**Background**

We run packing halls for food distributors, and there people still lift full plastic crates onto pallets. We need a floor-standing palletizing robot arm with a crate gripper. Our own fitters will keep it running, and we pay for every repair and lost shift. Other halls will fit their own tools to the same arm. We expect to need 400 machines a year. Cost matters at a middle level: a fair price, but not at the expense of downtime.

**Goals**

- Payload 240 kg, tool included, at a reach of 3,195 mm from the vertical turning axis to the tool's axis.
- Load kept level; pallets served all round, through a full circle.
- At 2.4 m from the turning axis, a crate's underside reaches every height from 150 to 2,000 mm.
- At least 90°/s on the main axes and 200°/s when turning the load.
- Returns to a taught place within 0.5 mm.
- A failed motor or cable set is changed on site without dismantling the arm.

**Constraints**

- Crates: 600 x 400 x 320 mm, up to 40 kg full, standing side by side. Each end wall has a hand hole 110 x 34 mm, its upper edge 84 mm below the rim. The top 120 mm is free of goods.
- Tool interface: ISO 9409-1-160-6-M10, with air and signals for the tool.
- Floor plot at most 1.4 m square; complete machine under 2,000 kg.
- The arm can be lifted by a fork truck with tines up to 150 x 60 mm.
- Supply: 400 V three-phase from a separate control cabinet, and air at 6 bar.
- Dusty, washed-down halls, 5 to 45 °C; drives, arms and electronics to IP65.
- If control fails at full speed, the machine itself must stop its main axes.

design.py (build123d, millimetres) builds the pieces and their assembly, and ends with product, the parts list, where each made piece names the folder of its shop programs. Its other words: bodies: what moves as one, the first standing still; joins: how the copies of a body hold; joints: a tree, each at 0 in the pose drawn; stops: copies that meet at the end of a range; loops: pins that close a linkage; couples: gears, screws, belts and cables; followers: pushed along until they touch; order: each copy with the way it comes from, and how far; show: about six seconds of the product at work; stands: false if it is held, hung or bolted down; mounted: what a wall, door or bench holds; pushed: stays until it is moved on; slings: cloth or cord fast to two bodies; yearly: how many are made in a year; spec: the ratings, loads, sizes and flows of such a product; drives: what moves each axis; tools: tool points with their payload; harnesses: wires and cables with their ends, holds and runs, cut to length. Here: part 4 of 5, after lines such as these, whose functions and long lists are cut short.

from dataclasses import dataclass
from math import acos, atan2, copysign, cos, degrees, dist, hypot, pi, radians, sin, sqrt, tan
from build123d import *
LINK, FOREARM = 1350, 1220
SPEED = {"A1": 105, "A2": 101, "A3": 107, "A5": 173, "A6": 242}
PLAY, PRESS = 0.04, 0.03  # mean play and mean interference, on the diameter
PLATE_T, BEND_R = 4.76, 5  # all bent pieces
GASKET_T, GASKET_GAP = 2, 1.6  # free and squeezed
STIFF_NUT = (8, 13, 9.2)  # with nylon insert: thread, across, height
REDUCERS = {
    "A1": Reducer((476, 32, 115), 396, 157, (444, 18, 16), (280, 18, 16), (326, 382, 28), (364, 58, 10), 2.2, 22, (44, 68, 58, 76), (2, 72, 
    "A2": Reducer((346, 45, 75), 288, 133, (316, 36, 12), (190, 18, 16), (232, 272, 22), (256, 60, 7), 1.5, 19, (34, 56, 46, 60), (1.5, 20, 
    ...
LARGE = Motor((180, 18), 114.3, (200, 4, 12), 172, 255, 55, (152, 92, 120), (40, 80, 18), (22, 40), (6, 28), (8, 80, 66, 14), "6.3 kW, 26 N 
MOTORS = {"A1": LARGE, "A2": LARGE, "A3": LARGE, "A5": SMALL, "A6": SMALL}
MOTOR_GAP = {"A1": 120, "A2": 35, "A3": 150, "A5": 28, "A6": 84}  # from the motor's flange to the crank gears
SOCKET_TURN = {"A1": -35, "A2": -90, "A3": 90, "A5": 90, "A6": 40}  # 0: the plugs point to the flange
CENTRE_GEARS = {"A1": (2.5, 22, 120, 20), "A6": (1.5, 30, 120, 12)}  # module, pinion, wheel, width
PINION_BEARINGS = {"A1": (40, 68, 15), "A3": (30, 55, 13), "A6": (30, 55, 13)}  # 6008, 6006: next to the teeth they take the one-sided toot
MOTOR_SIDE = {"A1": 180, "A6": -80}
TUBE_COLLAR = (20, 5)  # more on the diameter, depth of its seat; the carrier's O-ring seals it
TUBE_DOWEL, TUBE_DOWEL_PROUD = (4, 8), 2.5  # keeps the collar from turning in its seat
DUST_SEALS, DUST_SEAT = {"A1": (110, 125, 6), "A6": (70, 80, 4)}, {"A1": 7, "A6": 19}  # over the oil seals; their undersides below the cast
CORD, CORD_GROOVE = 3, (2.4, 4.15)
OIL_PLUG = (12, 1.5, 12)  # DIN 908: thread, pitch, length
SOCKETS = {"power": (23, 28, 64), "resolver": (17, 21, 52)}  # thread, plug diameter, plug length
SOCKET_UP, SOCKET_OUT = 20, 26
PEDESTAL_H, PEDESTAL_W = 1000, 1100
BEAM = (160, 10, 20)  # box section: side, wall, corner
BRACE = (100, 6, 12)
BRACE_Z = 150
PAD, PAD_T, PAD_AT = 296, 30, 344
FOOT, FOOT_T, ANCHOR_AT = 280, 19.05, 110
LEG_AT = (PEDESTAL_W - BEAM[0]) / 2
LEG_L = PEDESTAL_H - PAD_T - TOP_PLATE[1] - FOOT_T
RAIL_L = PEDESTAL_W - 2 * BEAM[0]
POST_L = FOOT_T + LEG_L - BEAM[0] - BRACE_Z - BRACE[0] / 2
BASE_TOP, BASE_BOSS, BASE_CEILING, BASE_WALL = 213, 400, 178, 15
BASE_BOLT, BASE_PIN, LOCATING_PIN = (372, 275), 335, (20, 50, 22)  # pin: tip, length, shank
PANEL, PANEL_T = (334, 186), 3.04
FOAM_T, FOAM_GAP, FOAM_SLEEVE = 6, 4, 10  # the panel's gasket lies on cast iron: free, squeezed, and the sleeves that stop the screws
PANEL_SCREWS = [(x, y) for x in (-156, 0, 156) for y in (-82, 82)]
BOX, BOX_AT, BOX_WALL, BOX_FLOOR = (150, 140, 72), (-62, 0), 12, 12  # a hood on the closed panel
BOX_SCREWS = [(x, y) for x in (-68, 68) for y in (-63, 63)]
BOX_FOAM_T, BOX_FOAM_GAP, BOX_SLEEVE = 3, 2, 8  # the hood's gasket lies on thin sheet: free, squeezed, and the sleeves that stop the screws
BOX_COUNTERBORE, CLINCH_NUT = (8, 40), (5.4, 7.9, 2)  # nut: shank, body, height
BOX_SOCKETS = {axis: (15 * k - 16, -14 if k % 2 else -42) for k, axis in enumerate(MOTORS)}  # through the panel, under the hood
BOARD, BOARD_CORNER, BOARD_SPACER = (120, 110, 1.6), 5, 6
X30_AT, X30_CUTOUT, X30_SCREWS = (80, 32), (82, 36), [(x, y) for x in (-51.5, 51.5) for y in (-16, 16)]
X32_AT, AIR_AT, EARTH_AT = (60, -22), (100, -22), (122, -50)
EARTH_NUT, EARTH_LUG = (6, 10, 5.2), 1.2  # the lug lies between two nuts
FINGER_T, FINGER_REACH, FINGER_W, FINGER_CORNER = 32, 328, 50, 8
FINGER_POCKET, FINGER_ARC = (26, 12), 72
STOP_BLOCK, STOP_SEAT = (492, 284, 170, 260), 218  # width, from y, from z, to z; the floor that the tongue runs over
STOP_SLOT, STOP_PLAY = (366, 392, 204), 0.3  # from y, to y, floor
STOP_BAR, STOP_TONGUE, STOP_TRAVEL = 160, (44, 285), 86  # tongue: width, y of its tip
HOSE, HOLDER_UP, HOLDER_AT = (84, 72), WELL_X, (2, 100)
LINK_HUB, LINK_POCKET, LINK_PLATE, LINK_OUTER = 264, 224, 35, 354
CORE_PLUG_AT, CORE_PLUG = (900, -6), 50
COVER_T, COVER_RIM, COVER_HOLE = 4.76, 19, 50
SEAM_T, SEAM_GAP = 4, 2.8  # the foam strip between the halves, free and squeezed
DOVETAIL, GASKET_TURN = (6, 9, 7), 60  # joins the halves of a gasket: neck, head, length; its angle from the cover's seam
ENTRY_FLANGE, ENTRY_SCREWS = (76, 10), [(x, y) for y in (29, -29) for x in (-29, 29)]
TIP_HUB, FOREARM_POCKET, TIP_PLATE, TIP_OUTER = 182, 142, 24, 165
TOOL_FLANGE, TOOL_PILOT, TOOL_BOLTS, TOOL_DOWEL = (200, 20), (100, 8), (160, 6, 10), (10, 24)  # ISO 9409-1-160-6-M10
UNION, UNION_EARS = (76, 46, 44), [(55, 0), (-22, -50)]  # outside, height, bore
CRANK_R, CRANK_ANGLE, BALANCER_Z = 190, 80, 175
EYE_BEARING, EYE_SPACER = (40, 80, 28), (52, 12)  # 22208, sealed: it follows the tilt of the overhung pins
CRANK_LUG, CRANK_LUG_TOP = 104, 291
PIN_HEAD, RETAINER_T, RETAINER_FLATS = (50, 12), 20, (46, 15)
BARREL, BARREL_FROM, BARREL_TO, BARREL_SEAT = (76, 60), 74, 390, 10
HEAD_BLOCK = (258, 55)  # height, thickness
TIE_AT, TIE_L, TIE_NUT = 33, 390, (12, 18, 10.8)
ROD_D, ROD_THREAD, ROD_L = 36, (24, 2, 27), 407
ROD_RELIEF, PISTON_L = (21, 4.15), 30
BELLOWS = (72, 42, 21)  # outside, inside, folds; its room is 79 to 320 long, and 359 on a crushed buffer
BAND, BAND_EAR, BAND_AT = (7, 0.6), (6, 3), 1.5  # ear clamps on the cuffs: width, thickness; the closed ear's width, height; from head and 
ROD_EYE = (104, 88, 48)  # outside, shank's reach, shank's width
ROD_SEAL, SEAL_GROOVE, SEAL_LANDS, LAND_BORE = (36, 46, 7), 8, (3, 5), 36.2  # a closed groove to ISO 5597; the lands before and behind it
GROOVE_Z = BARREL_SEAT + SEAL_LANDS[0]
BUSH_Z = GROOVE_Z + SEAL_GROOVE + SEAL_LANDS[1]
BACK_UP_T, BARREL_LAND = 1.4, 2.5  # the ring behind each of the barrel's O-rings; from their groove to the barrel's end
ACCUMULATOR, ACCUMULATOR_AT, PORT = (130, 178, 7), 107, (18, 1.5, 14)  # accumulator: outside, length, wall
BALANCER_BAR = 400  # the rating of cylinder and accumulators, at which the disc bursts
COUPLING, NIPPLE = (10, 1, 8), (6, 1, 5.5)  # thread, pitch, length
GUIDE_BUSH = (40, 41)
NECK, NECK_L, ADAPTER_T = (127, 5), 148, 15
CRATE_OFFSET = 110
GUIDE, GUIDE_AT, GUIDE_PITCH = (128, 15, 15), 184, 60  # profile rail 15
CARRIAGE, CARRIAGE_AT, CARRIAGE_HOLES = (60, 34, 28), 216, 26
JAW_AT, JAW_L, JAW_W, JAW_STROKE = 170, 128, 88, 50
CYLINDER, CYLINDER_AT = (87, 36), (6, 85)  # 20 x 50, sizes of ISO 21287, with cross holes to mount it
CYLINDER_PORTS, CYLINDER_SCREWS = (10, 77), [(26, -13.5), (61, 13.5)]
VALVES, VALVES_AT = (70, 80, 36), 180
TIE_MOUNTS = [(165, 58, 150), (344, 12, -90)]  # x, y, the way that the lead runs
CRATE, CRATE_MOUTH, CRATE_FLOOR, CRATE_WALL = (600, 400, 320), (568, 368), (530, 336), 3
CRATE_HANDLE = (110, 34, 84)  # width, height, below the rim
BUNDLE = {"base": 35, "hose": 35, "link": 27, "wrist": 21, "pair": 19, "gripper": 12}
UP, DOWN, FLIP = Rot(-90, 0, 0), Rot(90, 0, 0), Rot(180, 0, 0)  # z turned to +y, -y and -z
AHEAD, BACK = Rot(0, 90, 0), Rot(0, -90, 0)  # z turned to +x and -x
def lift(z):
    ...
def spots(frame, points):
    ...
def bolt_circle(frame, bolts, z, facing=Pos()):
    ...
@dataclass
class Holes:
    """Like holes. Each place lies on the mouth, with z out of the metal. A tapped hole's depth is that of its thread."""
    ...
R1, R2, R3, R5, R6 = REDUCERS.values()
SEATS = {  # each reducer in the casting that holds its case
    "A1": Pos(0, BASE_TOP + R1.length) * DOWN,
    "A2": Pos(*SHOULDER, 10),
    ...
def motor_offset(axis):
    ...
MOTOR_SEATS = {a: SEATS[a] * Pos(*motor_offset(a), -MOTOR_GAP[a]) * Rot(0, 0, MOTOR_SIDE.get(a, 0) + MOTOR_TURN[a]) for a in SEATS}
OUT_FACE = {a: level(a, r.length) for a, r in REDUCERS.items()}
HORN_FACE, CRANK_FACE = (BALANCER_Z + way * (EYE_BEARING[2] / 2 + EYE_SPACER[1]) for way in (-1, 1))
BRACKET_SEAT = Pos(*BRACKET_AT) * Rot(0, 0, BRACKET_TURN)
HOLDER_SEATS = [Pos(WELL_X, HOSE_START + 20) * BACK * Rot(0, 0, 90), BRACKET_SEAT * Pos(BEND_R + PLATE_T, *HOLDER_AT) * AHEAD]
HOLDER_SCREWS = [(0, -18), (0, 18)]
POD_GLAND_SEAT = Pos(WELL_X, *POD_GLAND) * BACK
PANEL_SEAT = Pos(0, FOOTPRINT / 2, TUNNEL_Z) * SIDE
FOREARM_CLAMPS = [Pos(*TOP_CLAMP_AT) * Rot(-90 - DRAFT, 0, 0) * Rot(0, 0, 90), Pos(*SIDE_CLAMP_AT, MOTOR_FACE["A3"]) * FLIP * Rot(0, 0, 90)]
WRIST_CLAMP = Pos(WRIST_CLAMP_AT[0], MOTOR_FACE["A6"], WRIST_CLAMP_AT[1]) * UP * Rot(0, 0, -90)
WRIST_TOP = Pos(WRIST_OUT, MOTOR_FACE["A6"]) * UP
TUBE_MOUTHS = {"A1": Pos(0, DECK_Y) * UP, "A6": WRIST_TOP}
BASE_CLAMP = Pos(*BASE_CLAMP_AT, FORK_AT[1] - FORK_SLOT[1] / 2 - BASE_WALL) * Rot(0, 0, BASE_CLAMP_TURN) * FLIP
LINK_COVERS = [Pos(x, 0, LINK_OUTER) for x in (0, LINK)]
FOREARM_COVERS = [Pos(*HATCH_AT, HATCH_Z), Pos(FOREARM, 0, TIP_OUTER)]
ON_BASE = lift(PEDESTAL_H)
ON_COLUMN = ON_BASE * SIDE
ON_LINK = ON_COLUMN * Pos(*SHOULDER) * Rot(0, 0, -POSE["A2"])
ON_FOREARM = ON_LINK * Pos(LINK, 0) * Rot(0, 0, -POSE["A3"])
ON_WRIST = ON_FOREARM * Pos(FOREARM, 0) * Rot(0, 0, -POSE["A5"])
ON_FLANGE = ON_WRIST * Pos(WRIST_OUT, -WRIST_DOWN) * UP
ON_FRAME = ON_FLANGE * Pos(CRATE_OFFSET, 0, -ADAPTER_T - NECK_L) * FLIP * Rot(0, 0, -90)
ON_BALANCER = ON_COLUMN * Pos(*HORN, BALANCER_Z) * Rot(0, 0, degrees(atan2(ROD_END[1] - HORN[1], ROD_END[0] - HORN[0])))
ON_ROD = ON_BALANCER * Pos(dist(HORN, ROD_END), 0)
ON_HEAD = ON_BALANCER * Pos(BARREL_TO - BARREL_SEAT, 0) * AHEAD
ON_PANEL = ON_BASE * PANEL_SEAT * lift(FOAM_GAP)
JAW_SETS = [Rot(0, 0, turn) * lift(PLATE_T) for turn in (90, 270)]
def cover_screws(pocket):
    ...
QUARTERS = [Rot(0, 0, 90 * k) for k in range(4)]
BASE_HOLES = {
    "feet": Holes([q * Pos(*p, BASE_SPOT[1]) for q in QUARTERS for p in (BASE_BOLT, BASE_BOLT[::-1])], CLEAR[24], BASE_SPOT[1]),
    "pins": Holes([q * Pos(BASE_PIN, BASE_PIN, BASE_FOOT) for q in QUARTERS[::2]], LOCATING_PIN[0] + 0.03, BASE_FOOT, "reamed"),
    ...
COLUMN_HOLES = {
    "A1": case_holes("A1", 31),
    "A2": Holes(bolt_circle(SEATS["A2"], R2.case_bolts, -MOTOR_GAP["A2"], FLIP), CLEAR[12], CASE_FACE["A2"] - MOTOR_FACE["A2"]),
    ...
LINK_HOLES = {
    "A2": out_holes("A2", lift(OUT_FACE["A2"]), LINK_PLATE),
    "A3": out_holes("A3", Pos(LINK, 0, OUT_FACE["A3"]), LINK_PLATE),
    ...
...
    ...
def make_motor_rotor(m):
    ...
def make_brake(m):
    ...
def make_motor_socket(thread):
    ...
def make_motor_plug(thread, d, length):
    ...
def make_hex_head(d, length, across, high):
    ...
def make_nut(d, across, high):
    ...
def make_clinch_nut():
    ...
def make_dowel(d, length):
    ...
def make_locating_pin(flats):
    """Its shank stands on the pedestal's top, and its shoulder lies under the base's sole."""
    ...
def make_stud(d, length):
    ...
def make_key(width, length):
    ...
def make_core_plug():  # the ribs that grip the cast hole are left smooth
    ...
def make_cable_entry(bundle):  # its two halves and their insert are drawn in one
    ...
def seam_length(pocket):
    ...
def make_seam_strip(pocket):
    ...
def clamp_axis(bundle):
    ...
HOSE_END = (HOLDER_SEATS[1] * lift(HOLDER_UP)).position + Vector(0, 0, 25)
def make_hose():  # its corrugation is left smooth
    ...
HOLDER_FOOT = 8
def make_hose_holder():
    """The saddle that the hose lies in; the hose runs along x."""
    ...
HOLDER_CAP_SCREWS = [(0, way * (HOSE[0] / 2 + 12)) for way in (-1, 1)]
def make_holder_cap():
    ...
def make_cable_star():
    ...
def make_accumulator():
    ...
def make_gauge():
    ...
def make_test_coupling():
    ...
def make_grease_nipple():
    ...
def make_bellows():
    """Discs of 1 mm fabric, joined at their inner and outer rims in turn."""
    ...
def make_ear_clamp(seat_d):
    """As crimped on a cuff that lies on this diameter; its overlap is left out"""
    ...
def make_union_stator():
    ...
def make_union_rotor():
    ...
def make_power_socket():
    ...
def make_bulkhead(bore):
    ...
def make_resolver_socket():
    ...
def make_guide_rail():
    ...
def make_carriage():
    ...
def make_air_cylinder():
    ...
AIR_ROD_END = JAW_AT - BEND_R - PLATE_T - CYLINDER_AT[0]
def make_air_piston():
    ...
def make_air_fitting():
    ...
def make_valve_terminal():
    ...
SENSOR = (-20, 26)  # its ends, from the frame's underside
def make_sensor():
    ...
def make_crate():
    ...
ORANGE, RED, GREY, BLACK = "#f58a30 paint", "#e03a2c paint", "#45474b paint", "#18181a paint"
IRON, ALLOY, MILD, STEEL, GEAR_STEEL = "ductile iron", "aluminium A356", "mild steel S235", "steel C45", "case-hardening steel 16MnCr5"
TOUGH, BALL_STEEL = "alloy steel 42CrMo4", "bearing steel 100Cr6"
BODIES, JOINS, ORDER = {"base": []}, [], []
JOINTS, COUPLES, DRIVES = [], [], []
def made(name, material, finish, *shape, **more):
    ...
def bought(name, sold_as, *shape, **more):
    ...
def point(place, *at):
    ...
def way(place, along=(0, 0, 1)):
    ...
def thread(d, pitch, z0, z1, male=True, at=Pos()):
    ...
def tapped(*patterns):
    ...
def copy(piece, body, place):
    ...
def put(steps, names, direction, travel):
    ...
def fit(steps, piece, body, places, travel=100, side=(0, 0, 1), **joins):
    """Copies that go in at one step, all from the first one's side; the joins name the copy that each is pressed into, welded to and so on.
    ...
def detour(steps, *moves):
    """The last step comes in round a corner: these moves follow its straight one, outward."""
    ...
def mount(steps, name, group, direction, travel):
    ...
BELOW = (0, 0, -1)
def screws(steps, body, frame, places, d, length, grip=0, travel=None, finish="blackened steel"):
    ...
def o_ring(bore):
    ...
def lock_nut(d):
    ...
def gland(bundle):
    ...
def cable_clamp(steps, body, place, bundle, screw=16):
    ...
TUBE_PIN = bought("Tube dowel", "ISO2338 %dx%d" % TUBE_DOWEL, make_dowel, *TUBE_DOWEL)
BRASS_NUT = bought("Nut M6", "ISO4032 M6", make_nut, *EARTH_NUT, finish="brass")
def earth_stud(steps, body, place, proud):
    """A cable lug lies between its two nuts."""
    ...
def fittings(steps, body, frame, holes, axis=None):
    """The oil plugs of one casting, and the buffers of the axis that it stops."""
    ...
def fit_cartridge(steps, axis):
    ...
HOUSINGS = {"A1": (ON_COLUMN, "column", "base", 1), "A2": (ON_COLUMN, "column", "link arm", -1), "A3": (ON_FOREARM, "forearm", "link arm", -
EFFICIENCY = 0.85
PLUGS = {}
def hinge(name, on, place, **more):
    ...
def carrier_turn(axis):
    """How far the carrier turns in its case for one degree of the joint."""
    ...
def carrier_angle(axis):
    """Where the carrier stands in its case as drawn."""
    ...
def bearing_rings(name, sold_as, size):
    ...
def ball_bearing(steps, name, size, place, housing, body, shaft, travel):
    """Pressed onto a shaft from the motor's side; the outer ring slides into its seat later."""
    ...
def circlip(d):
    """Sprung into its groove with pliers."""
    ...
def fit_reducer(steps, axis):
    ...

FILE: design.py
def fit_motor(steps, axis, holes):
    m, r, (frame, body, _, _) = MOTORS[axis], REDUCERS[axis], HOUSINGS[axis]
    at, rotor, size, hollow = frame * MOTOR_SEATS[axis], f"{axis} rotor", "Main" if m is LARGE else "Wrist", axis in CENTRE_GEARS
    sold_as = f"AC servomotor 400 V, {m.rating}, 24 V brake, resolver"
    part = lambda name, share, material, finish, *shape, **more: bought(f"{size} motor {name}", sold_as, *shape, material=material, finish=finish, grams=round(10 * share * m.kg), **more)
    shaft = frame * SEATS[axis] * Pos(*motor_offset(axis), -MOTOR_GAP[axis]) * Rot(0, 0, MOTOR_SIDE[axis] + 180 + 180 / CENTRE_GEARS[axis][1] if hollow else r.ratio * carrier_angle(axis))
    d, resolver = m.bearing[0], lift(-m.length - 20)
    stator, spindle = copy(part("stator", 27, "electrical steel M270-35A", "steel", make_motor_stator, m), body, at), copy(part("rotor", 24, STEEL, "steel", make_motor_rotor, m, threads=tapped(draw_hole(m))), rotor, shaft)
    unit = [
        copy(part("housing", 13, ALLOY, BLACK, make_motor_housing, m), body, at), stator, spindle,
        copy(part("winding", 13, "copper", "copper", make_motor_winding, m), body, at),
        copy(part("end shield", 5, ALLOY, BLACK, make_motor_shield, m), body, at),
        copy(part("brake", 9, MILD, "zinc steel", make_brake, m), body, at),
        copy(part("brake disc", 1, MILD, "blackened steel", make_ring, d, m.stator[0] - 28, 8), rotor, at * lift(-m.brake - 8.3)),
        copy(part("cap", 4, ALLOY, BLACK, make_motor_cap, m), body, at),
        copy(part("resolver stator", 0.6, "copper", "copper", make_ring, RESOLVER[1] + 0.8, *RESOLVER[2:]), body, at * resolver),
        copy(part("resolver rotor", 0.3, STEEL, "steel", make_ring, *RESOLVER[:2], RESOLVER[3]), rotor, at * resolver),
        copy(part("shaft seal", 0.1, "rubber FKM", "black rubber", make_lip_seal, d, d + 12, 7), body, at * lift(3) * FLIP),
    ]
    outer, inner = bearing_rings(f"{size} motor bearing", sold_as, m.bearing)
    for z in (-10 - m.bearing[2], -m.shield - m.bearing[2]):
        unit += [copy(outer, body, at * lift(z)), copy(inner, rotor, at * lift(z))]
    group, mouth = [{"put": unit}], Pos(SOCKET_OUT, 0, SOCKET_UP) * AHEAD
    for (kind, plug), z in zip(SOCKETS.items(), (30 - m.length, 4 - m.length - m.cap / 2)):
        place = at * Pos(m.across / 2, 0, z) * AHEAD * Rot(0, 0, 180 + SOCKET_TURN[axis])
        unit.append(copy(part(kind + " socket", 0.3, "zinc", "nickel", make_motor_socket, plug[0], threads=[thread(plug[0], 1, 0, -10, at=mouth)]), body, place))
        piece = bought(f"{kind.capitalize()} plug", f"circular plug M{plug[0]}, crimp contacts", make_motor_plug, *plug, material="zinc", finish="nickel", grams=4 * plug[0], threads=[thread(plug[0], 1, 0, -10, False)])
        PLUGS[axis, kind] = unit[-1], piece, body, place * mouth

    pinion = []
    name = fit(pinion, made(f"{axis} pinion", GEAR_STEEL, "steel", make_pinion, axis), rotor, shaft)
    key = bought(f"Key {m.key[0]}x{m.key[1]}", f"parallel key DIN6885 A {m.key[0]} x {m.key[0]} x {m.key[1]}", make_key, *m.key, material=STEEL, finish="steel", grams=round(m.key[0] ** 2 * m.key[1] / 133))
    if axis in PINION_BEARINGS:
        bearing, ring = PINION_BEARINGS[axis], shaft * lift(circlip_groove(axis)[2])
        ball_bearing(pinion, f"{axis} pinion bearing", bearing, ring, body, rotor, name, 170)
        fit(pinion, circlip(bearing[0]), rotor, ring * FLIP, 170)
    fit(pinion, key, rotor, shaft * key_seat(m), 30, press=name)
    mount(group, f"{axis} pinion", pinion, way(at), 60)
    screws(group, rotor, shaft, draw_hole(m).places, *m.draw[:3], MOTOR_GAP[axis] + 70)
    fit(steps, o_ring(round(m.pilot + 2)), body, at * lift(CORD_GROOVE[0] / 2), 400, BELOW)
    mount(steps, f"{axis} motor", group, way(at, BELOW), 400)
    screws(steps, body, frame, holes.places, m.bolts[2], 35 if m is LARGE else 25, m.flange[1])

    ratio = r.ratio
    if hollow:
        stage = CENTRE_GEARS[axis][2] / CENTRE_GEARS[axis][1]
        ratio *= stage
        COUPLES.append({"follows": rotor, "drive": f"{axis} centre gear", "ratio": -stage, "between": [name, f"{axis} centre gear-1"]})
    else:
        COUPLES.append({"follows": rotor, "drive": axis, "ratio": ratio * carrier_turn(axis), "between": [name, f"{axis} crank gear-1"], "planet": True})
    hinge(rotor, body, at * lift(-10))
    rated, peak = (min(limit, round(torque * ratio * EFFICIENCY, -1)) for torque, limit in zip(m.torque, (r.torque, 2.5 * r.torque)))
    DRIVES.append({"joint": axis, "by": [stator, spindle], "rated": rated, "peak": peak, "speed": SPEED[axis], "brake": True})


def fit_dust_seal(steps, axis, casting):
    """From above, over the guard tube's lead-in; the room between it and the oil seal is packed with grease."""
    (frame, body, *_), size = HOUSINGS[axis], DUST_SEALS[axis]
    piece = bought(f"{axis} dust seal", "metal-cased dust seal for swivelling shafts %d x %d x %d" % size, make_lip_seal, *size, material="rubber NBR", finish="black rubber", grams=size[0] // 5)
    fit(steps, piece, body, frame * TUBE_MOUTHS[axis] * lift(size[2] - DUST_SEAT[axis]) * FLIP, 40, BELOW, press=casting)


def case_screws(steps, axis, length):
    r, (frame, body, _, _) = REDUCERS[axis], HOUSINGS[axis]
    screws(steps, body, frame, bolt_circle(SEATS[axis], r.case_bolts, r.flange[2]), r.case_bolts[2], length)


# ================================================================ order of assembly
# Screws, studs and the piston rod's threads are tightened to torque with thread locker.
# ---------------------------------------------------------------- base
fit(ORDER, made("Base", IRON, GREY, make_base), "base", ON_BASE)
fit(ORDER, TUBE_PIN, "base", ON_BASE * BASE_HOLES["tube"].places[0] * lift(TUBE_DOWEL_PROUD - TUBE_DOWEL[1]), 20, press="Base-1")
fit(ORDER, made("A1 guard tube", STEEL, "zinc steel", make_guard_tube, "A1"), "base", ON_BASE * lift(BASE_TOP - TUBE_COLLAR[1]))
fittings(ORDER, "base", ON_BASE, BASE_HOLES, "A1")
fit(ORDER, made("Trailing stop", TOUGH, "zinc steel", make_trailing_stop), "trailing stop", ON_BASE)  # greased
fit(ORDER, made("Stop strip", MILD, "zinc steel", make_stop_strip), "base", ON_BASE * lift(STOP_BLOCK[3]), 30)
screws(ORDER, "base", ON_BASE, BASE_HOLES["strip"].places, 6, 16, PLATE_T)

# ---------------------------------------------------------------- column, with the A1 and A2 drives
column = []
fit(column, made("Column", IRON, ORANGE, make_column), "column", ON_COLUMN)
fit_reducer(column, "A1")
fit(column, made("Stop finger", TOUGH, ORANGE, make_stop_finger), "column", ON_COLUMN * SEATS["A1"] * lift(R1.flange[2]))
A1_BOLTS = bolt_circle(SEATS["A1"], R1.case_bolts, R1.flange[2])
screws(column, "column", ON_COLUMN, A1_BOLTS[2:-2], 16, 110, finish=ORANGE)
screws(column, "column", ON_COLUMN, A1_BOLTS[:2] + A1_BOLTS[-2:], 16, 130, FINGER_T - FINGER_POCKET[1], finish=ORANGE)
fit_cartridge(column, "A1")
fit_cartridge(column, "A2")
mount(ORDER, "column", column, [0, 0, 1], 400)
screws(ORDER, "base", ON_BASE, BASE_HOLES["A1"].places, 16, 60)
fit_dust_seal(ORDER, "A1", "Column-1")
fit_reducer(ORDER, "A2")
screws(ORDER, "column", ON_COLUMN, COLUMN_HOLES["A2"].places, 12, 100, finish="zinc steel")
fittings(ORDER, "column", ON_COLUMN, COLUMN_HOLES, "A2")
fit(ORDER, made("Hose bracket", MILD, BLACK, make_hose_bracket), "column", ON_COLUMN * BRACKET_SEAT, 150, (1, 0, 0))
screws(ORDER, "column", ON_COLUMN, COLUMN_HOLES["bracket"].places, 10, 20, PLATE_T, finish="zinc steel")
HOLDER = dict(material="PA6", finish="black plastic")
for holder, length in zip(HOLDER_SEATS, (20, 25)):
    cap_threads = tapped(Holes(spots(lift(HOLDER_UP - 0.5), HOLDER_CAP_SCREWS), 6, 15))
    fit(ORDER, bought("Hose saddle", "saddle for corrugated hose NW 70", make_hose_holder, grams=120, threads=cap_threads, **HOLDER), "column", ON_COLUMN * holder, 60)
    screws(ORDER, "column", ON_COLUMN, spots(holder, HOLDER_SCREWS), 8, length, HOLDER_FOOT, 80)
fit(ORDER, bought("Self-locking nut M8", "ISO7040 M8", make_nut, *STIFF_NUT), "column", spots(ON_COLUMN * HOLDER_SEATS[1] * lift(-PLATE_T) * FLIP, HOLDER_SCREWS), 20)
detour(ORDER, (0, -25, 0), way(ON_COLUMN * BRACKET_SEAT, (0, 120, 0)), (300, 0, 0))
fit_motor(ORDER, "A1", COLUMN_HOLES["A1 motor"])
fit_motor(ORDER, "A2", COLUMN_HOLES["A2 motor"])
PROTECTIVE_HOSE = bought("Protective hose", "corrugated polyurethane hose NW 70", make_hose, material="TPU", finish="black rubber", grams=600)
ORDER.append({"put": [copy(PROTECTIVE_HOSE, "column", ON_COLUMN)], "in_place": "threaded"})  # bent into its open saddles by hand
for k, holder in enumerate(HOLDER_SEATS, 1):
    cap = holder * lift(HOLDER_UP)
    fit(ORDER, bought("Hose cap", "cap for a hose saddle NW 70", make_holder_cap, grams=35, **HOLDER), "column", ON_COLUMN * cap, 30, clamp="Protective hose-1")
    screws(ORDER, "column", ON_COLUMN, spots(cap, HOLDER_CAP_SCREWS), 6, 20, HOLDER_FOOT)

# ---------------------------------------------------------------- link arm
fit(ORDER, made("Link arm", IRON, ORANGE, make_link_arm), "link arm", ON_LINK, 300)
screws(ORDER, "link arm", ON_LINK, LINK_HOLES["A2"].places, 16, 60, travel=250)
fit(ORDER, bought("Core plug", "ribbed plastic plug 50", make_core_plug, material="LDPE", finish="black plastic", grams=12), "link arm", ON_LINK * Pos(*CORE_PLUG_AT, CORE_PLUG_Z) * FLIP, 30, press="Link arm-1")
fittings(ORDER, "link arm", ON_LINK, LINK_HOLES)
ON_LINK_STUD = ON_LINK * LINK_HOLES["earth"].places[0]
LINK_STUD = earth_stud(ORDER, "link arm", ON_LINK_STUD, 20)

# ---------------------------------------------------------------- forearm, with the A3 drive
forearm = []
fit(forearm, made("Forearm", ALLOY, ORANGE, make_forearm), "forearm", ON_FOREARM)
fit_reducer(forearm, "A3")
case_screws(forearm, "A3", 50)
fittings(forearm, "forearm", ON_FOREARM, FOREARM_HOLES, "A3")
fit_cartridge(forearm, "A3")
fit_motor(forearm, "A3", FOREARM_HOLES["A3 motor"])
mount(ORDER, "forearm", forearm, way(ON_FOREARM, BELOW), 300)
screws(ORDER, "link arm", ON_LINK, LINK_HOLES["A3"].places, 16, 60, travel=200)

# ---------------------------------------------------------------- wrist, with the A5 and A6 drives
wrist, flange = [], []
fit(wrist, made("Wrist housing", ALLOY, ORANGE, make_wrist_housing), "wrist", ON_WRIST)
fit_reducer(wrist, "A5")
case_screws(wrist, "A5", 40)
fit_reducer(wrist, "A6")
case_screws(wrist, "A6", 60)
fit(wrist, made("A6 guard tube", STEEL, "zinc steel", make_guard_tube, "A6"), "flange", ON_FLANGE * lift(TOOL_FLANGE[1] - TUBE_COLLAR[1]), 200, BELOW)
fit(flange, made("Tool flange", STEEL, ORANGE, make_tool_flange), "flange", ON_FLANGE)
fit(flange, TUBE_PIN, "flange", ON_FLANGE * FLANGE_TUBE_HOLE.places[0] * lift(TUBE_DOWEL_PROUD - TUBE_DOWEL[1]), 30, press="Tool flange-1")
mount(wrist, "tool flange", flange, way(ON_FLANGE, BELOW), 50)
screws(wrist, "flange", ON_FLANGE, TOOL_HOLES["A6"].places, 10, 25)
fit(wrist, bought("Tool dowel", "ISO2338 10x24", make_dowel, *TOOL_DOWEL), "flange", ON_FLANGE * TOOL_HOLES["dowel"].places[0] * lift(-14), 30, press="Tool flange-1")
fit_dust_seal(wrist, "A6", "Wrist housing-1")
UNION_NAME = "rotary union, one air passage, with a slip ring of 8 ways, 24 V 2 A"
ON_UNION = ON_WRIST * WRIST_TOP
put(wrist, [copy(bought("Rotary union stator", UNION_NAME, make_union_stator, material="aluminium 6061-T6", finish=BLACK, grams=450), "wrist", ON_UNION),
            copy(bought("Rotary union rotor", UNION_NAME, make_union_rotor, material="stainless steel 304", finish="steel", grams=500), "flange", ON_UNION)], way(ON_UNION), 80)
screws(wrist, "wrist", ON_WRIST, WRIST_HOLES["union"].places, 5, 16, 6)
fittings(wrist, "wrist", ON_WRIST, WRIST_HOLES)
fit_cartridge(wrist, "A5")
fit_cartridge(wrist, "A6")
fit_motor(wrist, "A5", WRIST_HOLES["A5 motor"])
fit_motor(wrist, "A6", WRIST_HOLES["A6 motor"])
mount(ORDER, "wrist", wrist, way(ON_WRIST, BELOW), 400)
fit(ORDER, made("Clamp ring", STEEL, "blackened steel", make_clamp_ring), "forearm", ON_FOREARM * Pos(FOREARM, 0, OUT_FACE["A5"] + TIP_PLATE), 160)
screws(ORDER, "forearm", ON_FOREARM, FOREARM_HOLES["A5"].places, 12, 50, PLATE_T, 170)

# ---------------------------------------------------------------- counterbalance: 1810 mm2 at 165 to 225 bar takes 7.1 kN m off A2 at full reach
# The stroke sends 0.44 l of oil against 1.86 l of nitrogen: a quick one reaches 277 bar at 20 C, and 321 bar at 55 C.
# Oil is pumped in and let down at the lower coupling, and air is bled at the upper one.
EYE_NAME = "sealed spherical roller bearing 22208-2RS, 40 x 80 x 28, with grease groove"
EYE_OUTER = bought("Eye bearing outer ring", EYE_NAME, make_ring, 68, *EYE_BEARING[1:], material=BALL_STEEL, finish="steel", grams=250)
EYE_INNER = bought("Eye bearing inner ring", EYE_NAME, make_ring, EYE_BEARING[0], 68 - PLAY, EYE_BEARING[2], material=BALL_STEEL, finish="steel", grams=320)  # in one with rollers and seals
GREASE_NIPPLE = bought("Grease nipple", "grease nipple M6, DIN 71412 A, straight", make_grease_nipple, material=MILD, finish="zinc steel", grams=3, threads=[thread(*NIPPLE[:2], 0, -NIPPLE[2])])


def eye_bearing(steps, eye, body, pin_body, frame):
    place = frame * lift(-EYE_BEARING[2] / 2)
    rings = [copy(EYE_OUTER, body, place), copy(EYE_INNER, pin_body, place)]
    put(steps, rings, way(place), 80)
    JOINS.append([rings[0], f"{eye}-1", "press"])
    fit(steps, circlip(EYE_BEARING[1]), body, place * lift(EYE_BEARING[2]), 60)
    fit(steps, GREASE_NIPPLE, body, frame * GREASE_HOLES[eye].places[0], 20)


balancer, barrel, piston, bellows = [], [], [], []
ON_PISTON = ON_ROD * Pos(-ROD_EYE[1] - ROD_L, 0) * AHEAD
ON_BARREL = ON_BALANCER * Pos(BARREL_FROM, 0) * AHEAD
SEAL = dict(material="TPU", finish="blue plastic", grams=6)
fit(balancer, made("Balancer head", STEEL, BLACK, make_head_block), "balancer", ON_HEAD)
fit(balancer, made("Guide bush", "phosphor bronze", "bronze", make_guide_bush), "balancer", ON_HEAD * lift(BUSH_Z), 80, press="Balancer head-1")
fit(balancer, bought("Rod seal", "hydraulic rod seal %d x %d x %d, polyurethane u-cup, 400 bar" % ROD_SEAL, make_lip_seal, *ROD_SEAL, **SEAL), "balancer", ON_HEAD * lift(GROOVE_Z + SEAL_GROOVE - ROD_SEAL[2]), 40, BELOW, press="Balancer head-1")  # folded into its groove
rod_threads = [thread(*ROD_THREAD[:2], -ROD_RELIEF[1], -ROD_THREAD[2]), thread(*ROD_THREAD[:2], ROD_L + ROD_RELIEF[1], ROD_L + ROD_THREAD[2])]
fit(piston, made("Piston rod", TOUGH, "chrome", make_piston_rod, threads=rod_threads), "balancer rod", ON_PISTON)
fit(piston, made("Piston", IRON, "steel", make_piston, threads=tapped(PISTON_HOLE)), "balancer rod", ON_PISTON, 50, BELOW)
fit(piston, bought("Piston seal", "hydraulic piston seal 60 x 49 x 4.2", make_ring, PISTON_SEAL[0], PISTON_SEAL[1] + 2, PISTON_SEAL[2], **SEAL), "balancer rod", ON_PISTON * lift(-PISTON_L / 2), 40, BELOW)
mount(balancer, "piston", piston, way(ON_PISTON, BELOW), 300)
fit(barrel, made("Balancer barrel", "structural steel S355", BLACK, make_barrel), "balancer", ON_BARREL)
BACK_UP = (BARREL_GROOVE[0], BARREL[0], BACK_UP_T)
for groove in (ON_BARREL * lift(BARREL_LAND), ON_BARREL * lift(BARREL_L - BARREL_LAND) * FLIP):
    fit(barrel, bought("Back-up ring", "back-up ring %g x %g x %g, endless, 55 Shore D" % BACK_UP, make_ring, *BACK_UP, material="TPU", finish="blue plastic", grams=1), "balancer", groove * lift(CORD_GROOVE[1]), 20, BELOW)
    fit(barrel, o_ring(BARREL[0] - 5), "balancer", groove * lift(CORD_GROOVE[1] / 2), 20, BELOW)
mount(balancer, "barrel", barrel, way(ON_BARREL, BELOW), 350)
fit(balancer, made("Balancer rear eye", STEEL, BLACK, make_rear_eye, threads=tapped(REAR_EYE_HOLES, VENT_HOLES, GREASE_HOLES["Balancer rear eye"])), "balancer", ON_BALANCER, 40, (-1, 0, 0))
BREATHER = bought("Breather", "sintered breather M5", make_air_fitting, material="sintered bronze", finish="bronze", grams=5, threads=[thread(5, 0.8, 0, -5)])
fit(balancer, BREATHER, "balancer", ON_BALANCER * VENT_HOLES.places[0] * lift(-VENT_HOLES.depth) * FLIP, 20)
fit(balancer, bought("Tie rod", f"ROD M12x{TIE_L} class 10.9", make_stud, 12, TIE_L, finish="blackened steel"), "balancer", spots(ON_HEAD * lift(HEAD_BLOCK[1] + 17), TIES), 400)
# Each tie takes 35 kN at 400 bar and is preloaded to 45 kN; its proof load is 70 kN, the nut's 88 kN.
fit(balancer, bought("Nut M12", "ISO4032 M12x1.75 class 10", make_nut, *TIE_NUT, finish="blackened steel"), "balancer", spots(ON_HEAD * lift(HEAD_BLOCK[1]), TIES), 30)
fit(bellows, bought("Bellows", "disc bellows of rubber-coated fabric %d x %d, %d folds, cuffs 36 and 40, gauze vent, 67 to 370 long" % BELLOWS, make_bellows, material="rubber CR", finish="black rubber", grams=110), "balancer", ON_HEAD * lift(HEAD_BLOCK[1]), press="Guide bush-1")
for cuff, body, place in ((GUIDE_BUSH[0], "balancer", ON_HEAD * lift(HEAD_BLOCK[1])), (ROD_D, "balancer rod", ON_PISTON * lift(ROD_L) * FLIP)):
    piece = bought(f"Bellows clamp {cuff}", "stepless ear clamp %d to %d, band %g x %g" % (cuff + 2, cuff + 5, *BAND), make_ear_clamp, cuff, material="stainless steel 304", finish="steel", grams=5)
    fit(bellows, piece, body, place * lift(BAND_AT), 20, BELOW, clamp="Bellows-1")
mount(balancer, "bellows", bellows, way(ON_HEAD), 220)
fit(balancer, made("Rod eye", STEEL, BLACK, make_rod_eye, threads=tapped(ROD_EYE_HOLES, GREASE_HOLES["Rod eye"])), "balancer rod", ON_ROD, 50, (1, 0, 0))
fit(balancer, bought("Accumulator", f"diaphragm accumulator 0.98 l, {BALANCER_BAR} bar, nitrogen charged to 156 bar", make_accumulator, material=TOUGH, finish=BLACK, grams=3200, threads=[thread(*PORT[:2], 0, -PORT[2])]), "balancer", [ON_HEAD * p for p in HEAD_HOLES["ports"].places], 40)
fit(balancer, bought("Pressure gauge", "pressure gauge 40, 0 to 600 bar, M12x1.5 at the back", make_gauge, material="stainless steel 304", finish=BLACK, grams=90, threads=[thread(*OIL_PLUG[:2], 0, -OIL_PLUG[2])]), "balancer", ON_HEAD * HEAD_HOLES["ends"].places[0], 30)
fit(balancer, bought("Bursting disc", f"screw plug M12x1.5 with bursting disc, {BALANCER_BAR} bar", make_hex_head, OIL_PLUG[0], OIL_PLUG[2], 17, 8, material="stainless steel 304", finish="steel", grams=30, threads=[thread(*OIL_PLUG[:2], 0, -OIL_PLUG[2])]), "balancer", ON_HEAD * HEAD_HOLES["ends"].places[1], 30)
fit(balancer, bought("Test coupling", "hydraulic fill and test coupling M16x2 on M10x1, with check valve and cap, 630 bar", make_test_coupling, material=MILD, finish="zinc steel", grams=65, threads=[thread(*COUPLING[:2], 0, -COUPLING[2])]), "balancer", [ON_HEAD * p for p in HEAD_HOLES["couplings"].places], 30)
eye_bearing(balancer, "Balancer rear eye", "balancer", "column", ON_BALANCER)
eye_bearing(balancer, "Rod eye", "balancer rod", "link arm", ON_ROD)

SPACER, BESIDE_EYE = made("Eye spacer", STEEL, "blackened steel", make_eye_spacer), lift(HORN_FACE - BALANCER_Z)
for body, place in (("column", ON_BALANCER), ("link arm", ON_ROD * FLIP)):  # these two stick in the eyes' grease until the pins are in
    fit(balancer, SPACER, body, place * BESIDE_EYE, 30, BELOW)
mount(ORDER, "counterbalance", balancer, way(ON_BALANCER, (0, 1, 0)), 400)
fit(ORDER, SPACER, "column", ON_BALANCER * FLIP * BESIDE_EYE, 30, BELOW)
PINS = {"column": ON_BALANCER * lift(CRANK_FACE - BALANCER_Z), "link arm": ON_ROD * lift(CRANK_LUG_TOP - BALANCER_Z)}
for body, place in PINS.items():
    fit(ORDER, made("Pivot pin", TOUGH, "blackened steel", make_pivot_pin), body, place, 220)
fit(ORDER, made("Retaining plate", STEEL, "blackened steel", make_retainer), "link arm", ON_ROD * lift(-EYE_BEARING[2] / 2 - RETAINER_T), 10, BELOW)
detour(ORDER, way(ON_ROD, (0, 200, 0)))
for body, place in PINS.items():
    ARM_BUILT = screws(ORDER, body, place, [Pos()], 12, 160, PIN_HEAD[1])
hinge("balancer", "column", ON_BALANCER)
JOINTS.append({"name": "balancer rod", "type": "slide", "on": "balancer", "moves": "balancer rod", "at": point(ON_HEAD), "axis": way(ON_HEAD), "range": [-70, 190]})

# ---------------------------------------------------------------- the harness, made and tested with its plugs, is drawn through the open arm; then it is plugged and clamped
for key, (socket, piece, body, mouth) in PLUGS.items():
    PLUGS[key] = socket, fit(ORDER, piece, body, mouth, 14), mouth * lift(SOCKETS[key[1]][2])
    if key == ("A1", "power"):
        detour(ORDER, (40, 0, 0), (0, 0, 300))
POD_HOLD = fit(ORDER, gland("pair"), "column", ON_COLUMN * POD_GLAND_SEAT, 14)
detour(ORDER, way(ON_COLUMN, (0, 0, 450)))
ON_STAR = ON_COLUMN * Pos(HOSE_END)
STAR_HOLD = fit(ORDER, bought("Cable star", "slit rubber strain relief for hose NW 70", make_cable_star, material="rubber NBR", finish="black rubber", grams=95), "column", ON_STAR, 40, press="Protective hose-1")
BASE_HOLD = cable_clamp(ORDER, "base", ON_BASE * BASE_CLAMP, "base")
ELBOW_HOLDS = [cable_clamp(ORDER, "forearm", ON_FOREARM * place, "pair") for place in FOREARM_CLAMPS]
WRIST_HOLD = cable_clamp(ORDER, "wrist", ON_WRIST * WRIST_CLAMP, "wrist")

# ---------------------------------------------------------------- covers: each half comes in from its own side of the harness
GLANDS = []
for body, frame, covers, pocket, bundle, kind in (("link arm", ON_LINK, LINK_COVERS, LINK_POCKET, "link", "Link"), ("forearm", ON_FOREARM, FOREARM_COVERS, FOREARM_POCKET, "wrist", "Forearm")):
    strip = bought(f"{kind} seam strip", f"self-adhesive strip of closed-cell EPDM foam, {SEAM_T} thick, {seam_length(pocket)} long", make_seam_strip, pocket, material="foam", finish="black rubber", grams=1)
    entry = bought(f"Cable entry {BUNDLE[bundle]}", f"split cable entry flange for cables with plugs, IP65, with face seal and slit multi-hole insert {BUNDLE[bundle]}", make_cable_entry, bundle, material="PA6", finish="black plastic", grams=100)
    for place in covers:
        at = frame * place * lift(GASKET_GAP)
        for half in (frame * place * Rot(0, 0, GASKET_TURN) * q for q in QUARTERS[::2]):
            fit(ORDER, made(f"{kind} gasket", "rubber NBR", "black rubber", make_cover_gasket, pocket), body, half, 10)
            detour(ORDER, way(half, (0, 40, 0)))
        for half in (at * q for q in QUARTERS[::2]):
            cover = []
            name = fit(cover, made(f"{kind} cover", MILD, ORANGE, make_cover, pocket), body, half)
            fit(cover, strip, body, half * Pos(COVER_HOLE / 2, SEAM_GAP / 2), 20, (0, -1, 0), glue=name)
            mount(ORDER, name, cover, way(half, (0, 1, 0)), SEAM_T + 2)
            detour(ORDER, way(half, (0, 40, 20)))
            screws(ORDER, body, half, spots(Pos(), cover_screws(pocket)[:3]), 6, 16, COVER_T)
        GLANDS.append((fit(ORDER, entry, body, at * lift(COVER_T), 30), at * lift(COVER_T + 8)))
        screws(ORDER, body, at * lift(COVER_T), spots(Pos(), ENTRY_SCREWS), 5, 16, ENTRY_FLANGE[1])

# ---------------------------------------------------------------- connector panel and resolver box
panel, box = [], []
OUTSIDE = ON_PANEL * lift(PANEL_T)
ON_BOX = OUTSIDE * Pos(*BOX_AT, BOX_FOAM_GAP)
ON_BOARD = ON_BOX * lift(BOX[2] - BOX_FLOOR - BOARD_SPACER) * FLIP * QUARTERS[2]
ON_X31 = ON_BOX * BOX_HOLES["X31"].places[0]
BULKHEAD = dict(material="brass", finish="nickel", grams=28, threads=[thread(16, 1.5, 0, -14)])
fit(panel, made("Connector panel", MILD, "zinc steel", make_connector_panel), "base", ON_PANEL)
fit(panel, bought("Clinch nut", "CLINCH M4", make_clinch_nut), "base", spots(ON_PANEL * Pos(*BOX_AT) * FLIP, BOX_SCREWS), 10, press="Connector panel-1")
RESOLVER_SOCKETS = {}
for axis, at in BOX_SOCKETS.items():
    place = ON_PANEL * Pos(*BOX_AT) * Pos(*at) * FLIP
    RESOLVER_SOCKETS[axis] = fit(panel, bought("Resolver socket", "M12 panel socket, 8 pins, A-coded, screened, IP67, M16x1.5, with leads", make_resolver_socket, **BULKHEAD), "base", place, 30), place
    fit(panel, lock_nut(16), "base", place * lift(-PANEL_T) * FLIP, 20)
fit(panel, bought("Motor socket X30", "heavy-duty bulkhead housing 16 B, modular insert, 30 contacts, 690 V 25 A, with screen clamps", make_power_socket, material=ALLOY, finish="grey paint", grams=260), "base", OUTSIDE * Pos(*X30_AT), 30)
screws(panel, "base", OUTSIDE * Pos(*X30_AT), spots(Pos(), X30_SCREWS), 4, 14, 5)
fit(panel, bought("Nut M4", "ISO4032 M4", make_nut, 4, 7, 3.2), "base", spots(ON_PANEL * Pos(*X30_AT) * FLIP, X30_SCREWS), 20)
for name, sold_as, bore, at in (("Gripper socket X32", "M12 panel socket, 8 pins, A-coded, M16x1.5", 10, X32_AT), ("Air inlet", "push-in bulkhead fitting for 6 mm hose, M16x1.5", 4, AIR_AT)):
    fit(panel, bought(name, sold_as, make_bulkhead, bore, **BULKHEAD), "base", OUTSIDE * Pos(*at), 30)
    fit(panel, lock_nut(16), "base", ON_PANEL * Pos(*at) * FLIP, 20)
EARTH_STUD = earth_stud(panel, "base", ON_PANEL * Pos(*EARTH_AT) * FLIP, 13)
for height in (0, EARTH_NUT[2]):  # for the earth conductor from the cabinet
    fit(panel, BRASS_NUT, "base", OUTSIDE * Pos(*EARTH_AT, height), 30)
fit(ORDER, made("Panel gasket", "foam", "black rubber", make_panel_gasket), "base", ON_BASE * PANEL_SEAT, 20)  # closed cells
fit(ORDER, bought("Panel sleeve", "spacer sleeve 6.4 x 10 x 4, brass", make_ring, 6.4, FOAM_SLEEVE, FOAM_GAP, material="brass", finish="brass", grams=2), "base", spots(ON_BASE * PANEL_SEAT, PANEL_SCREWS), 20)
mount(ORDER, "panel", panel, way(ON_PANEL), 60)
screws(ORDER, "base", ON_BASE, BASE_HOLES["panel"].places, 6, 16, FOAM_GAP + PANEL_T)
fit(box, made("Resolver box", "aluminium 6061-T6", GREY, make_resolver_box), "base", ON_BOX)
fit(box, bought("Board spacer", "spacer sleeve 3.2 x 6 x 6, brass", make_ring, 3.2, 6, BOARD_SPACER, material="brass", finish="brass", grams=1), "base", [ON_BOX * p for p in BOX_HOLES["board"].places], 70)
fit(box, made("Resolver board", "FR4", "green plastic", make_resolver_board), "base", ON_BOARD, 70)
screws(box, "base", ON_BOX, BOX_HOLES["board"].places, 3, 14, BOARD_SPACER + BOARD[2], 70)
fit(box, bought("Data socket X31", "M12 panel socket, 5 pins, B-coded, screened, IP67, M16x1.5", make_bulkhead, 10, **BULKHEAD), "base", ON_X31, 30)
fit(ORDER, made("Box gasket", "foam", "black rubber", make_box_gasket), "base", OUTSIDE * Pos(*BOX_AT), 20)  # closed cells
fit(ORDER, bought("Box sleeve", "spacer sleeve 4.3 x 8 x 2, brass", make_ring, 4.3, BOX_SLEEVE, BOX_FOAM_GAP, material="brass", finish="brass", grams=0.6), "base", spots(OUTSIDE * Pos(*BOX_AT), BOX_SCREWS), 20)
mount(ORDER, "resolver box", box, way(ON_BOX), 45)
screws(ORDER, "base", ON_BOX, BOX_HOLES["heads"].places, 4, 40, -BOX_COUNTERBORE[1], 90)

# ---------------------------------------------------------------- gripper: two tongues slide out into the crate's hand holes
gripper = []
ON_NECK = ON_FLANGE * lift(-ADAPTER_T - NECK_L)
ON_VALVES = ON_FRAME * Pos(0, VALVES_AT) * FLIP
fit(gripper, made("Gripper frame", MILD, RED, make_gripper_frame), "flange", ON_FRAME)
fit(gripper, made("Gripper neck", MILD, RED, make_gripper_neck), "flange", ON_NECK, 40, weld="Gripper frame-1")
fit(gripper, made("Gripper adapter", MILD, RED, make_gripper_adapter), "flange", ON_FLANGE, 40, weld="Gripper neck-1")
mount(ORDER, "gripper frame", gripper, [0, 0, -1], 60)
screws(ORDER, "flange", ON_FLANGE, ADAPTER_HOLES.places, 10, 30, travel=240)
NECK_HOLD = fit(ORDER, gland("gripper"), "flange", ON_NECK * NECK_HOLES.places[0], 30)
fit(ORDER, bought("Valve terminal", "valve terminal, two 5/2 impulse valves 24 V 1 W, exhaust throttles, pressure switch, three sensor inputs, push-in ports", make_valve_terminal, material="PA6-GF30", finish="grey plastic", grams=320), "flange", ON_VALVES, 40)
screws(ORDER, "flange", ON_VALVES, spots(Pos(), [(-20, 0), (20, 0)]), 4, 40, VALVES[2])
RAIL_NAME, CYLINDER_NAME = "profile rail 15 x 128 with ball carriage", "compact air cylinder 20 x 50, double-acting, 188 N at 6 bar"
AIR_PORTS = []
for k, jaw_set in enumerate(JAW_SETS, 1):
    at, jaw = ON_FRAME * jaw_set, f"jaw {k}"
    cylinder, plate = at * Pos(*CYLINDER_AT), at * Pos(JAW_AT, 0, CARRIAGE[2] + PLATE_T) * Rot(0, 180, 0)
    carriage_threads = tapped(Holes(spots(lift(CARRIAGE[2]), CARRIAGE_SCREWS), 4, 7))
    put(ORDER, [copy(bought("Guide rail", RAIL_NAME, make_guide_rail, material=BALL_STEEL, finish="steel", grams=185), "flange", at * Pos(GUIDE_AT, 0)),
                copy(bought("Carriage", RAIL_NAME, make_carriage, material=BALL_STEEL, finish="steel", grams=180, threads=carriage_threads), jaw, at * Pos(CARRIAGE_AT, 0))], way(at), 60)
    for place in FRAME_HOLES["guides"].places[2 * k - 2:2 * k]:
        screws(ORDER, "flange", ON_FRAME, [place], 4, 14, GUIDE[2] - 5.3)
    ORDER[-1]["aside"] = {f"Carriage-{k}": way(at, (-JAW_STROKE, 0, 0))}
    ports = Holes(spots(FLIP, [(x, 0) for x in CYLINDER_PORTS]), 5, 7)
    parts = [copy(bought("Air cylinder", CYLINDER_NAME, make_air_cylinder, material="aluminium 6063-T6", finish="aluminium", grams=210, threads=tapped(ports)), "flange", cylinder),
             copy(bought("Air piston", CYLINDER_NAME, make_air_piston, material="stainless steel 304", finish="steel", grams=60, threads=[thread(6, 1, AIR_ROD_END, AIR_ROD_END - 10, False)]), jaw, cylinder * lift(CYLINDER[1] / 2) * AHEAD)]
    put(ORDER, parts, way(at), 60)
    screws(ORDER, "flange", cylinder, spots(Pos(), CYLINDER_SCREWS), 4, 40, CYLINDER[1])
    for port in ports.places:
        piece = bought("Air fitting", "push-in pneumatic fitting M5 for 4 mm hose", make_air_fitting, material="brass", finish="nickel", grams=6, threads=[thread(5, 0.8, 0, -5)])
        AIR_PORTS.append((fit(ORDER, piece, "flange", cylinder * port, 30), cylinder * port * lift(14)))
    fit(ORDER, made("Jaw", MILD, RED, make_jaw), jaw, plate, 60, BELOW)
    screws(ORDER, jaw, at * Pos(CARRIAGE_AT, 0, CARRIAGE[2]), spots(Pos(), CARRIAGE_SCREWS), 4, 10, PLATE_T)
    screws(ORDER, jaw, plate, JAW_HOLES.places, 6, 12, travel=160)
    JOINTS.append({"name": jaw, "type": "slide", "on": "flange", "moves": jaw, "at": point(at, CARRIAGE_AT, 0, 9), "axis": way(at, (1, 0, 0)), "range": [-JAW_STROKE, 0]})
    DRIVES.append({"joint": jaw, "by": parts, "rated": 140, "peak": 188, "speed": 250})
TIE_MOUNT = bought("Tie mount", "self-adhesive cable tie mount 19 x 19", make_tie_mount, material="PA6", finish="black plastic", grams=1)
TIE_PLACES = [ON_NECK * Pos(x, y) * Rot(0, 0, angle) for x, y, angle in TIE_MOUNTS]
TIED_TO = [fit(ORDER, TIE_MOUNT, "flange", place, 20, glue="Gripper frame-1") for place in TIE_PLACES]
SENSORS = [ON_FRAME * p for p in FRAME_HOLES["sensors"].places]
for name, sold_as, places in (("Jaw switch", "inductive proximity switch M12x1, range 4 mm, 24 V, with lead", SENSORS[:2]), ("Crate sensor", "diffuse photoelectric sensor M12x1, 24 V, with lead", SENSORS[2:])):
    fit(ORDER, bought(name, sold_as, make_sensor, material="brass", finish="nickel", grams=30, threads=[thread(12, 1, -PLATE_T, SENSOR[1])]), "flange", places, 50, BELOW)
ON_CRATE = ON_FLANGE * Pos(CRATE_OFFSET, 0, -ADAPTER_T - NECK_L - PLATE_T - CARRIAGE[2] + CRATE_HANDLE[2] - CRATE[2])
fit(ORDER, bought("Crate", "stacking crate 600 x 400 x 320", make_crate, material="HDPE", finish="#fa6e28 plastic", grams=2400, prop=True), "flange", ON_CRATE, 200, BELOW)
ORDER[-1]["aside"] = {name: way(ON_FRAME * jaw_set, (-JAW_STROKE, 0, 0)) for k, jaw_set in enumerate(JAW_SETS, 1) for name in BODIES[f"jaw {k}"]}

# ---------------------------------------------------------------- pedestal: fillet welds all round
pedestal = []
fit(pedestal, made("Pedestal top", MILD, BLACK, make_pedestal_top), "base", lift(FOOT_T + LEG_L))
for q in QUARTERS:
    fit(pedestal, made("Pedestal leg", MILD, BLACK, make_beam, BEAM, LEG_L), "base", q * Pos(-LEG_AT, LEG_AT, FOOT_T), 100, BELOW, weld="Pedestal top-1")
for k, q in enumerate(QUARTERS):
    legs = [f"Pedestal leg-{n % 4 + 1}" for n in (k, k - 1)]
    rails = [fit(pedestal, made("Pedestal rail", MILD, BLACK, make_beam, BEAM, RAIL_L), "base", q * Pos(-RAIL_L / 2, LEG_AT, FOOT_T + LEG_L - BEAM[0] / 2) * AHEAD, 200, (0, 1, 0), weld="Pedestal top-1")]
    if k != 2:
        rails.append(fit(pedestal, made("Pedestal brace", MILD, BLACK, make_beam, BRACE, RAIL_L), "base", q * Pos(-RAIL_L / 2, LEG_AT, BRACE_Z) * AHEAD, 200, (0, 1, 0)))
    JOINS.extend([rail, leg, "weld"] for rail in rails for leg in legs)
    fit(pedestal, made("Pedestal foot", MILD, BLACK, make_pedestal_foot), "base", q * Pos(-LEG_AT, LEG_AT), 50, BELOW, weld=legs[0])
    fit(pedestal, made("Pedestal pad", MILD, BLACK, make_pedestal_pad), "base", q * Pos(PAD_AT, PAD_AT, PEDESTAL_H - PAD_T), 50, weld="Pedestal top-1")
fit(pedestal, made("Pedestal post", MILD, BLACK, make_beam, BRACE, POST_L), "base", Pos(0, LEG_AT, BRACE_Z + BRACE[0] / 2), 200, (0, 1, 0), weld="Pedestal brace-1")
JOINS.append(["Pedestal post-1", "Pedestal rail-1", "weld"])
for k, name, kind in ((0, "Locating pin", "round"), (2, "Sword pin", "flat-sided")):
    pin = bought(name, f"{kind} locating pin 20 on a shank 22 m6, 50 long", make_locating_pin, k > 0, material=TOUGH, finish="steel", grams=125)
    fit(pedestal, pin, "base", QUARTERS[k] * Pos(BASE_PIN, BASE_PIN, PEDESTAL_H - PAD_T) * Rot(0, 0, 45), 50, press=f"Pedestal pad-{k + 1}")
mount(ORDER, "pedestal", pedestal, [0, 0, -1], 100)
for place in BASE_HOLES["feet"].places:
    fit(ORDER, bought("Washer M24", "ISO7089 M24", make_ring, 25, 44, 4, finish="blackened steel"), "base", ON_BASE * place, 200)
    fit(ORDER, bought("Bolt M24x60", "ISO4017 M24x60", make_hex_head, 24, 60, 36, 15, finish="blackened steel"), "base", ON_BASE * place * lift(4), 250)
JOINTS.append({"name": "trailing stop", "type": "slide", "on": "base", "moves": "trailing stop", "at": point(ON_BASE, 0, sum(STOP_SLOT[:2]) / 2, STOP_SEAT), "axis": [1, 0, 0], "range": [-STOP_TRAVEL, STOP_TRAVEL]})


# ================================================================ wiring
# The controller stands in a cabinet of its own; its stop circuit takes the torque off the amplifiers and drops the brakes.
#   X30  400 V three-phase from five servo amplifiers: 18 A (55 A peak) to A1, A2 and A3, 7 A (21 A peak) to A5 and A6; each
#        motor cable also carries earth and the 24 V, 1 A of that motor's brake, from the cabinet's brake output
#   X31  24 V, 0.2 A and RS-485 for the resolver board, which makes 5 V and 3.3 V; J1 to J5 read each resolver and Pt1000
#   X32  24 V, 0.3 A, two valve outputs and three sensor inputs of the gripper, through the slip ring in A6
#   Air  6 bar, through the rotary union to the valve terminal and the two jaw cylinders
# Screens are bonded at both ends: by the plugs' shells, and at X30 by its screen clamps. Resolver cores are twisted in pairs.
# The arm's cables are torsion cables for 360 degrees a metre each way. The harness is clamped without twist at mid travel:
# A1 twists 185 degrees on the 600 mm that lie along its axis, A5 115 degrees on a loop of 600 mm.
DATA_NETS = ("+24V", "DATA_A", "GND", "DATA_B")
GRIPPER_NETS = ("GRIP_24V", "GRIP_0V", "JAWS_OUT", "JAWS_IN", "JAW_1", "JAW_2", "CRATE", "AIR_OK")
CORE_COLOURS = ("white", "brown", "green", "yellow", "grey", "pink", "blue", "red")  # DIN 47100
RUN_LENGTHS = {  # free length of the run that arrives at each end or hold
    "X32": 250, "air in": 280, "X30 A1": 255, "X30 A2": 265, "X30 A3": 275, "X30 A5": 285, "X30 A6": 300, "X30 earth": 250, "link earth": 215,
    "box A1": 150, "box A2": 155, "box A3": 155, "box A5": 160, "box A6": 160, "board A1": 135, "board A2": 115, "board A3": 135, "board A5": 115, "board A6": 135,
    "fan": 305, "star": 1790, "column": 230, "pod": 505, "shoulder": 1300, "elbow": 1535, "top": 900, "side": 230, "hatch": 800, "tip": 995, "wrist": 600,
    "A1 power": 210, "A2 power": 360, "A3 power": 480, "A5 power": 400, "A6 power": 155, "slip ring": 205, "union": 210,
    "A1 resolver": 280, "A2 resolver": 395, "A3 resolver": 535, "A5 resolver": 460, "A6 resolver": 195,
    "board": 70, "stud": 110, "tube": 270, "ring": 85, "rotor": 85, "valves": 148, "supply": 175,
    "port 1": 180, "port 2": 125, "port 3": 200, "tie 1": 92, "port 4": 190, "tie 2": 128, "sensor 1": 128, "sensor 2": 458, "sensor 3": 160,
}


def resolver_nets(axis):
    return "REF_A", "REF_B", *(f"{axis}_{net}" for net in ("SIN_P", "SIN_N", "COS_P", "COS_N", "TEMP")), "GND"


def end(on, by, place, **more):
    return {"on": on, "by": by, "at": point(place), "out": way(place), "row": way(place, (1, 0, 0)), **more}


def hold(place, **more):
    return {"at": point(place), "along": way(place), **more}


def closed_by(piece, place):
    """A hold that goes on when the harness lies in the arm."""
    return hold(place, by=piece, after=piece)


def run(start, stop, frame=Pos(), *points, **more):
    return {"via": [start, RUN_LENGTHS[stop], *(point(frame, *p) for p in points), stop], **more}


def tied(harness, k, before, after):
    """Leads a gripper's one run over a tie mount, by way of these points."""
    start, stop = harness["ends"]
    harness["holds"] = {f"tie {k + 1}": hold(TIE_PLACES[k] * lift(6.8) * AHEAD, tie=TIED_TO[k])}
    harness["runs"] = [run(start, f"tie {k + 1}", ON_FLANGE, *before), run(f"tie {k + 1}", stop, ON_FLANGE, *after)]


def signal_cable(kind, d, start, stop, nets, amps):
    return {"kind": kind, "d": d, "from": start, "to": stop, "cores": [[net, str(k), str(k), colour, amps] for k, (net, colour) in enumerate(zip(nets, CORE_COLOURS), 1)]}


def motor_cable(axis):
    size, d, amps = (4, 12.4, 18) if MOTORS[axis] is LARGE else (1, 8.5, 7)
    cores = [("U", "black", amps), ("V", "brown", amps), ("PE", "green-yellow", 0), ("BRAKE", "white 0.5 mm2", 1), ("BRAKE_0V", "blue 0.5 mm2", 1), ("W", "grey", amps)]
    return {"kind": f"6x{size} screened torsion robot cable", "d": d, "from": f"X30 {axis}", "to": f"{axis} power",
            "cores": [[net if net == "PE" else f"{axis}_{net}", str(k), str(k), colour, load] for k, (net, colour, load) in enumerate(cores, 1)]}


def air_hose(d, start, stop):
    return {"kind": "PU hose 6x4" if d == 6 else "PU hose 4x2.5", "d": d, "from": start, "to": stop}


def inside_panel(at, depth):
    return ON_PANEL * Pos(*at, -depth) * FLIP


ARM_ENDS = {
    "X32": end("Gripper socket X32-1", "lead", inside_panel(X32_AT, 14), pitch=1.3),
    "X30 earth": end("Motor socket X30-1", "ferrule", inside_panel(X30_AT, 12) * Pos(-38, 10)),
    "link earth": end(LINK_STUD, "ring M6", ON_LINK_STUD * lift(EARTH_NUT[2]) * AHEAD, row=way(ON_LINK_STUD)),
    "air in": end("Air inlet-1", "fitting", inside_panel(AIR_AT, 14)),
    "slip ring": end("Rotary union stator-1", "solder", ON_UNION * Pos(0, -20, UNION[1]), pitch=1.5),
    "union": end("Rotary union stator-1", "fitting", ON_UNION * lift(UNION[1])),
}

for k, axis in enumerate(MOTORS):
    ARM_ENDS[f"X30 {axis}"] = end("Motor socket X30-1", "ferrule", inside_panel(X30_AT, 12) * Pos(15 * (k - 2), 0) * QUARTERS[1], pitch=5)
    socket, place = RESOLVER_SOCKETS[axis]
    ARM_ENDS[f"box {axis}"] = end(socket, "M12 8", place * lift(16), keyed="numbered by axis")
    for kind, by in (("power", "M23 6"), ("resolver", "M17 9")):
        socket, plug, place = PLUGS[axis, kind]
        ARM_ENDS[f"{axis} {kind}"] = end(socket, by, place, drawn=plug, after=plug, keyed="coded insert")

ARM_HARNESS = {
    "name": "Arm",
    "after": ARM_BUILT,
    "ends": ARM_ENDS,
    "holds": {
        "fan": hold(ON_BASE * Pos(70, 220, 70) * Rot(0, 0, 150) * Rot(0, -18, 0) * AHEAD),
        "base": closed_by(BASE_HOLD, ON_BASE * BASE_CLAMP * clamp_axis("base")),
        "star": closed_by(STAR_HOLD, ON_STAR * lift(-8)),
        "column": {"at": point(ON_COLUMN, -352, 484, -12), "along": way(ON_COLUMN, (0.36, 0.48, -0.8))},
        "pod": closed_by(POD_HOLD, ON_COLUMN * POD_GLAND_SEAT * lift(10)),
        **{name: closed_by(*fitted) for name, fitted in zip(("shoulder", "elbow", "hatch", "tip"), GLANDS)},
        **{name: closed_by(piece, ON_FOREARM * place * clamp_axis("pair")) for name, piece, place in zip(("top", "side"), ELBOW_HOLDS, FOREARM_CLAMPS)},
        "wrist": closed_by(WRIST_HOLD, ON_WRIST * WRIST_CLAMP * clamp_axis("wrist")),
    },
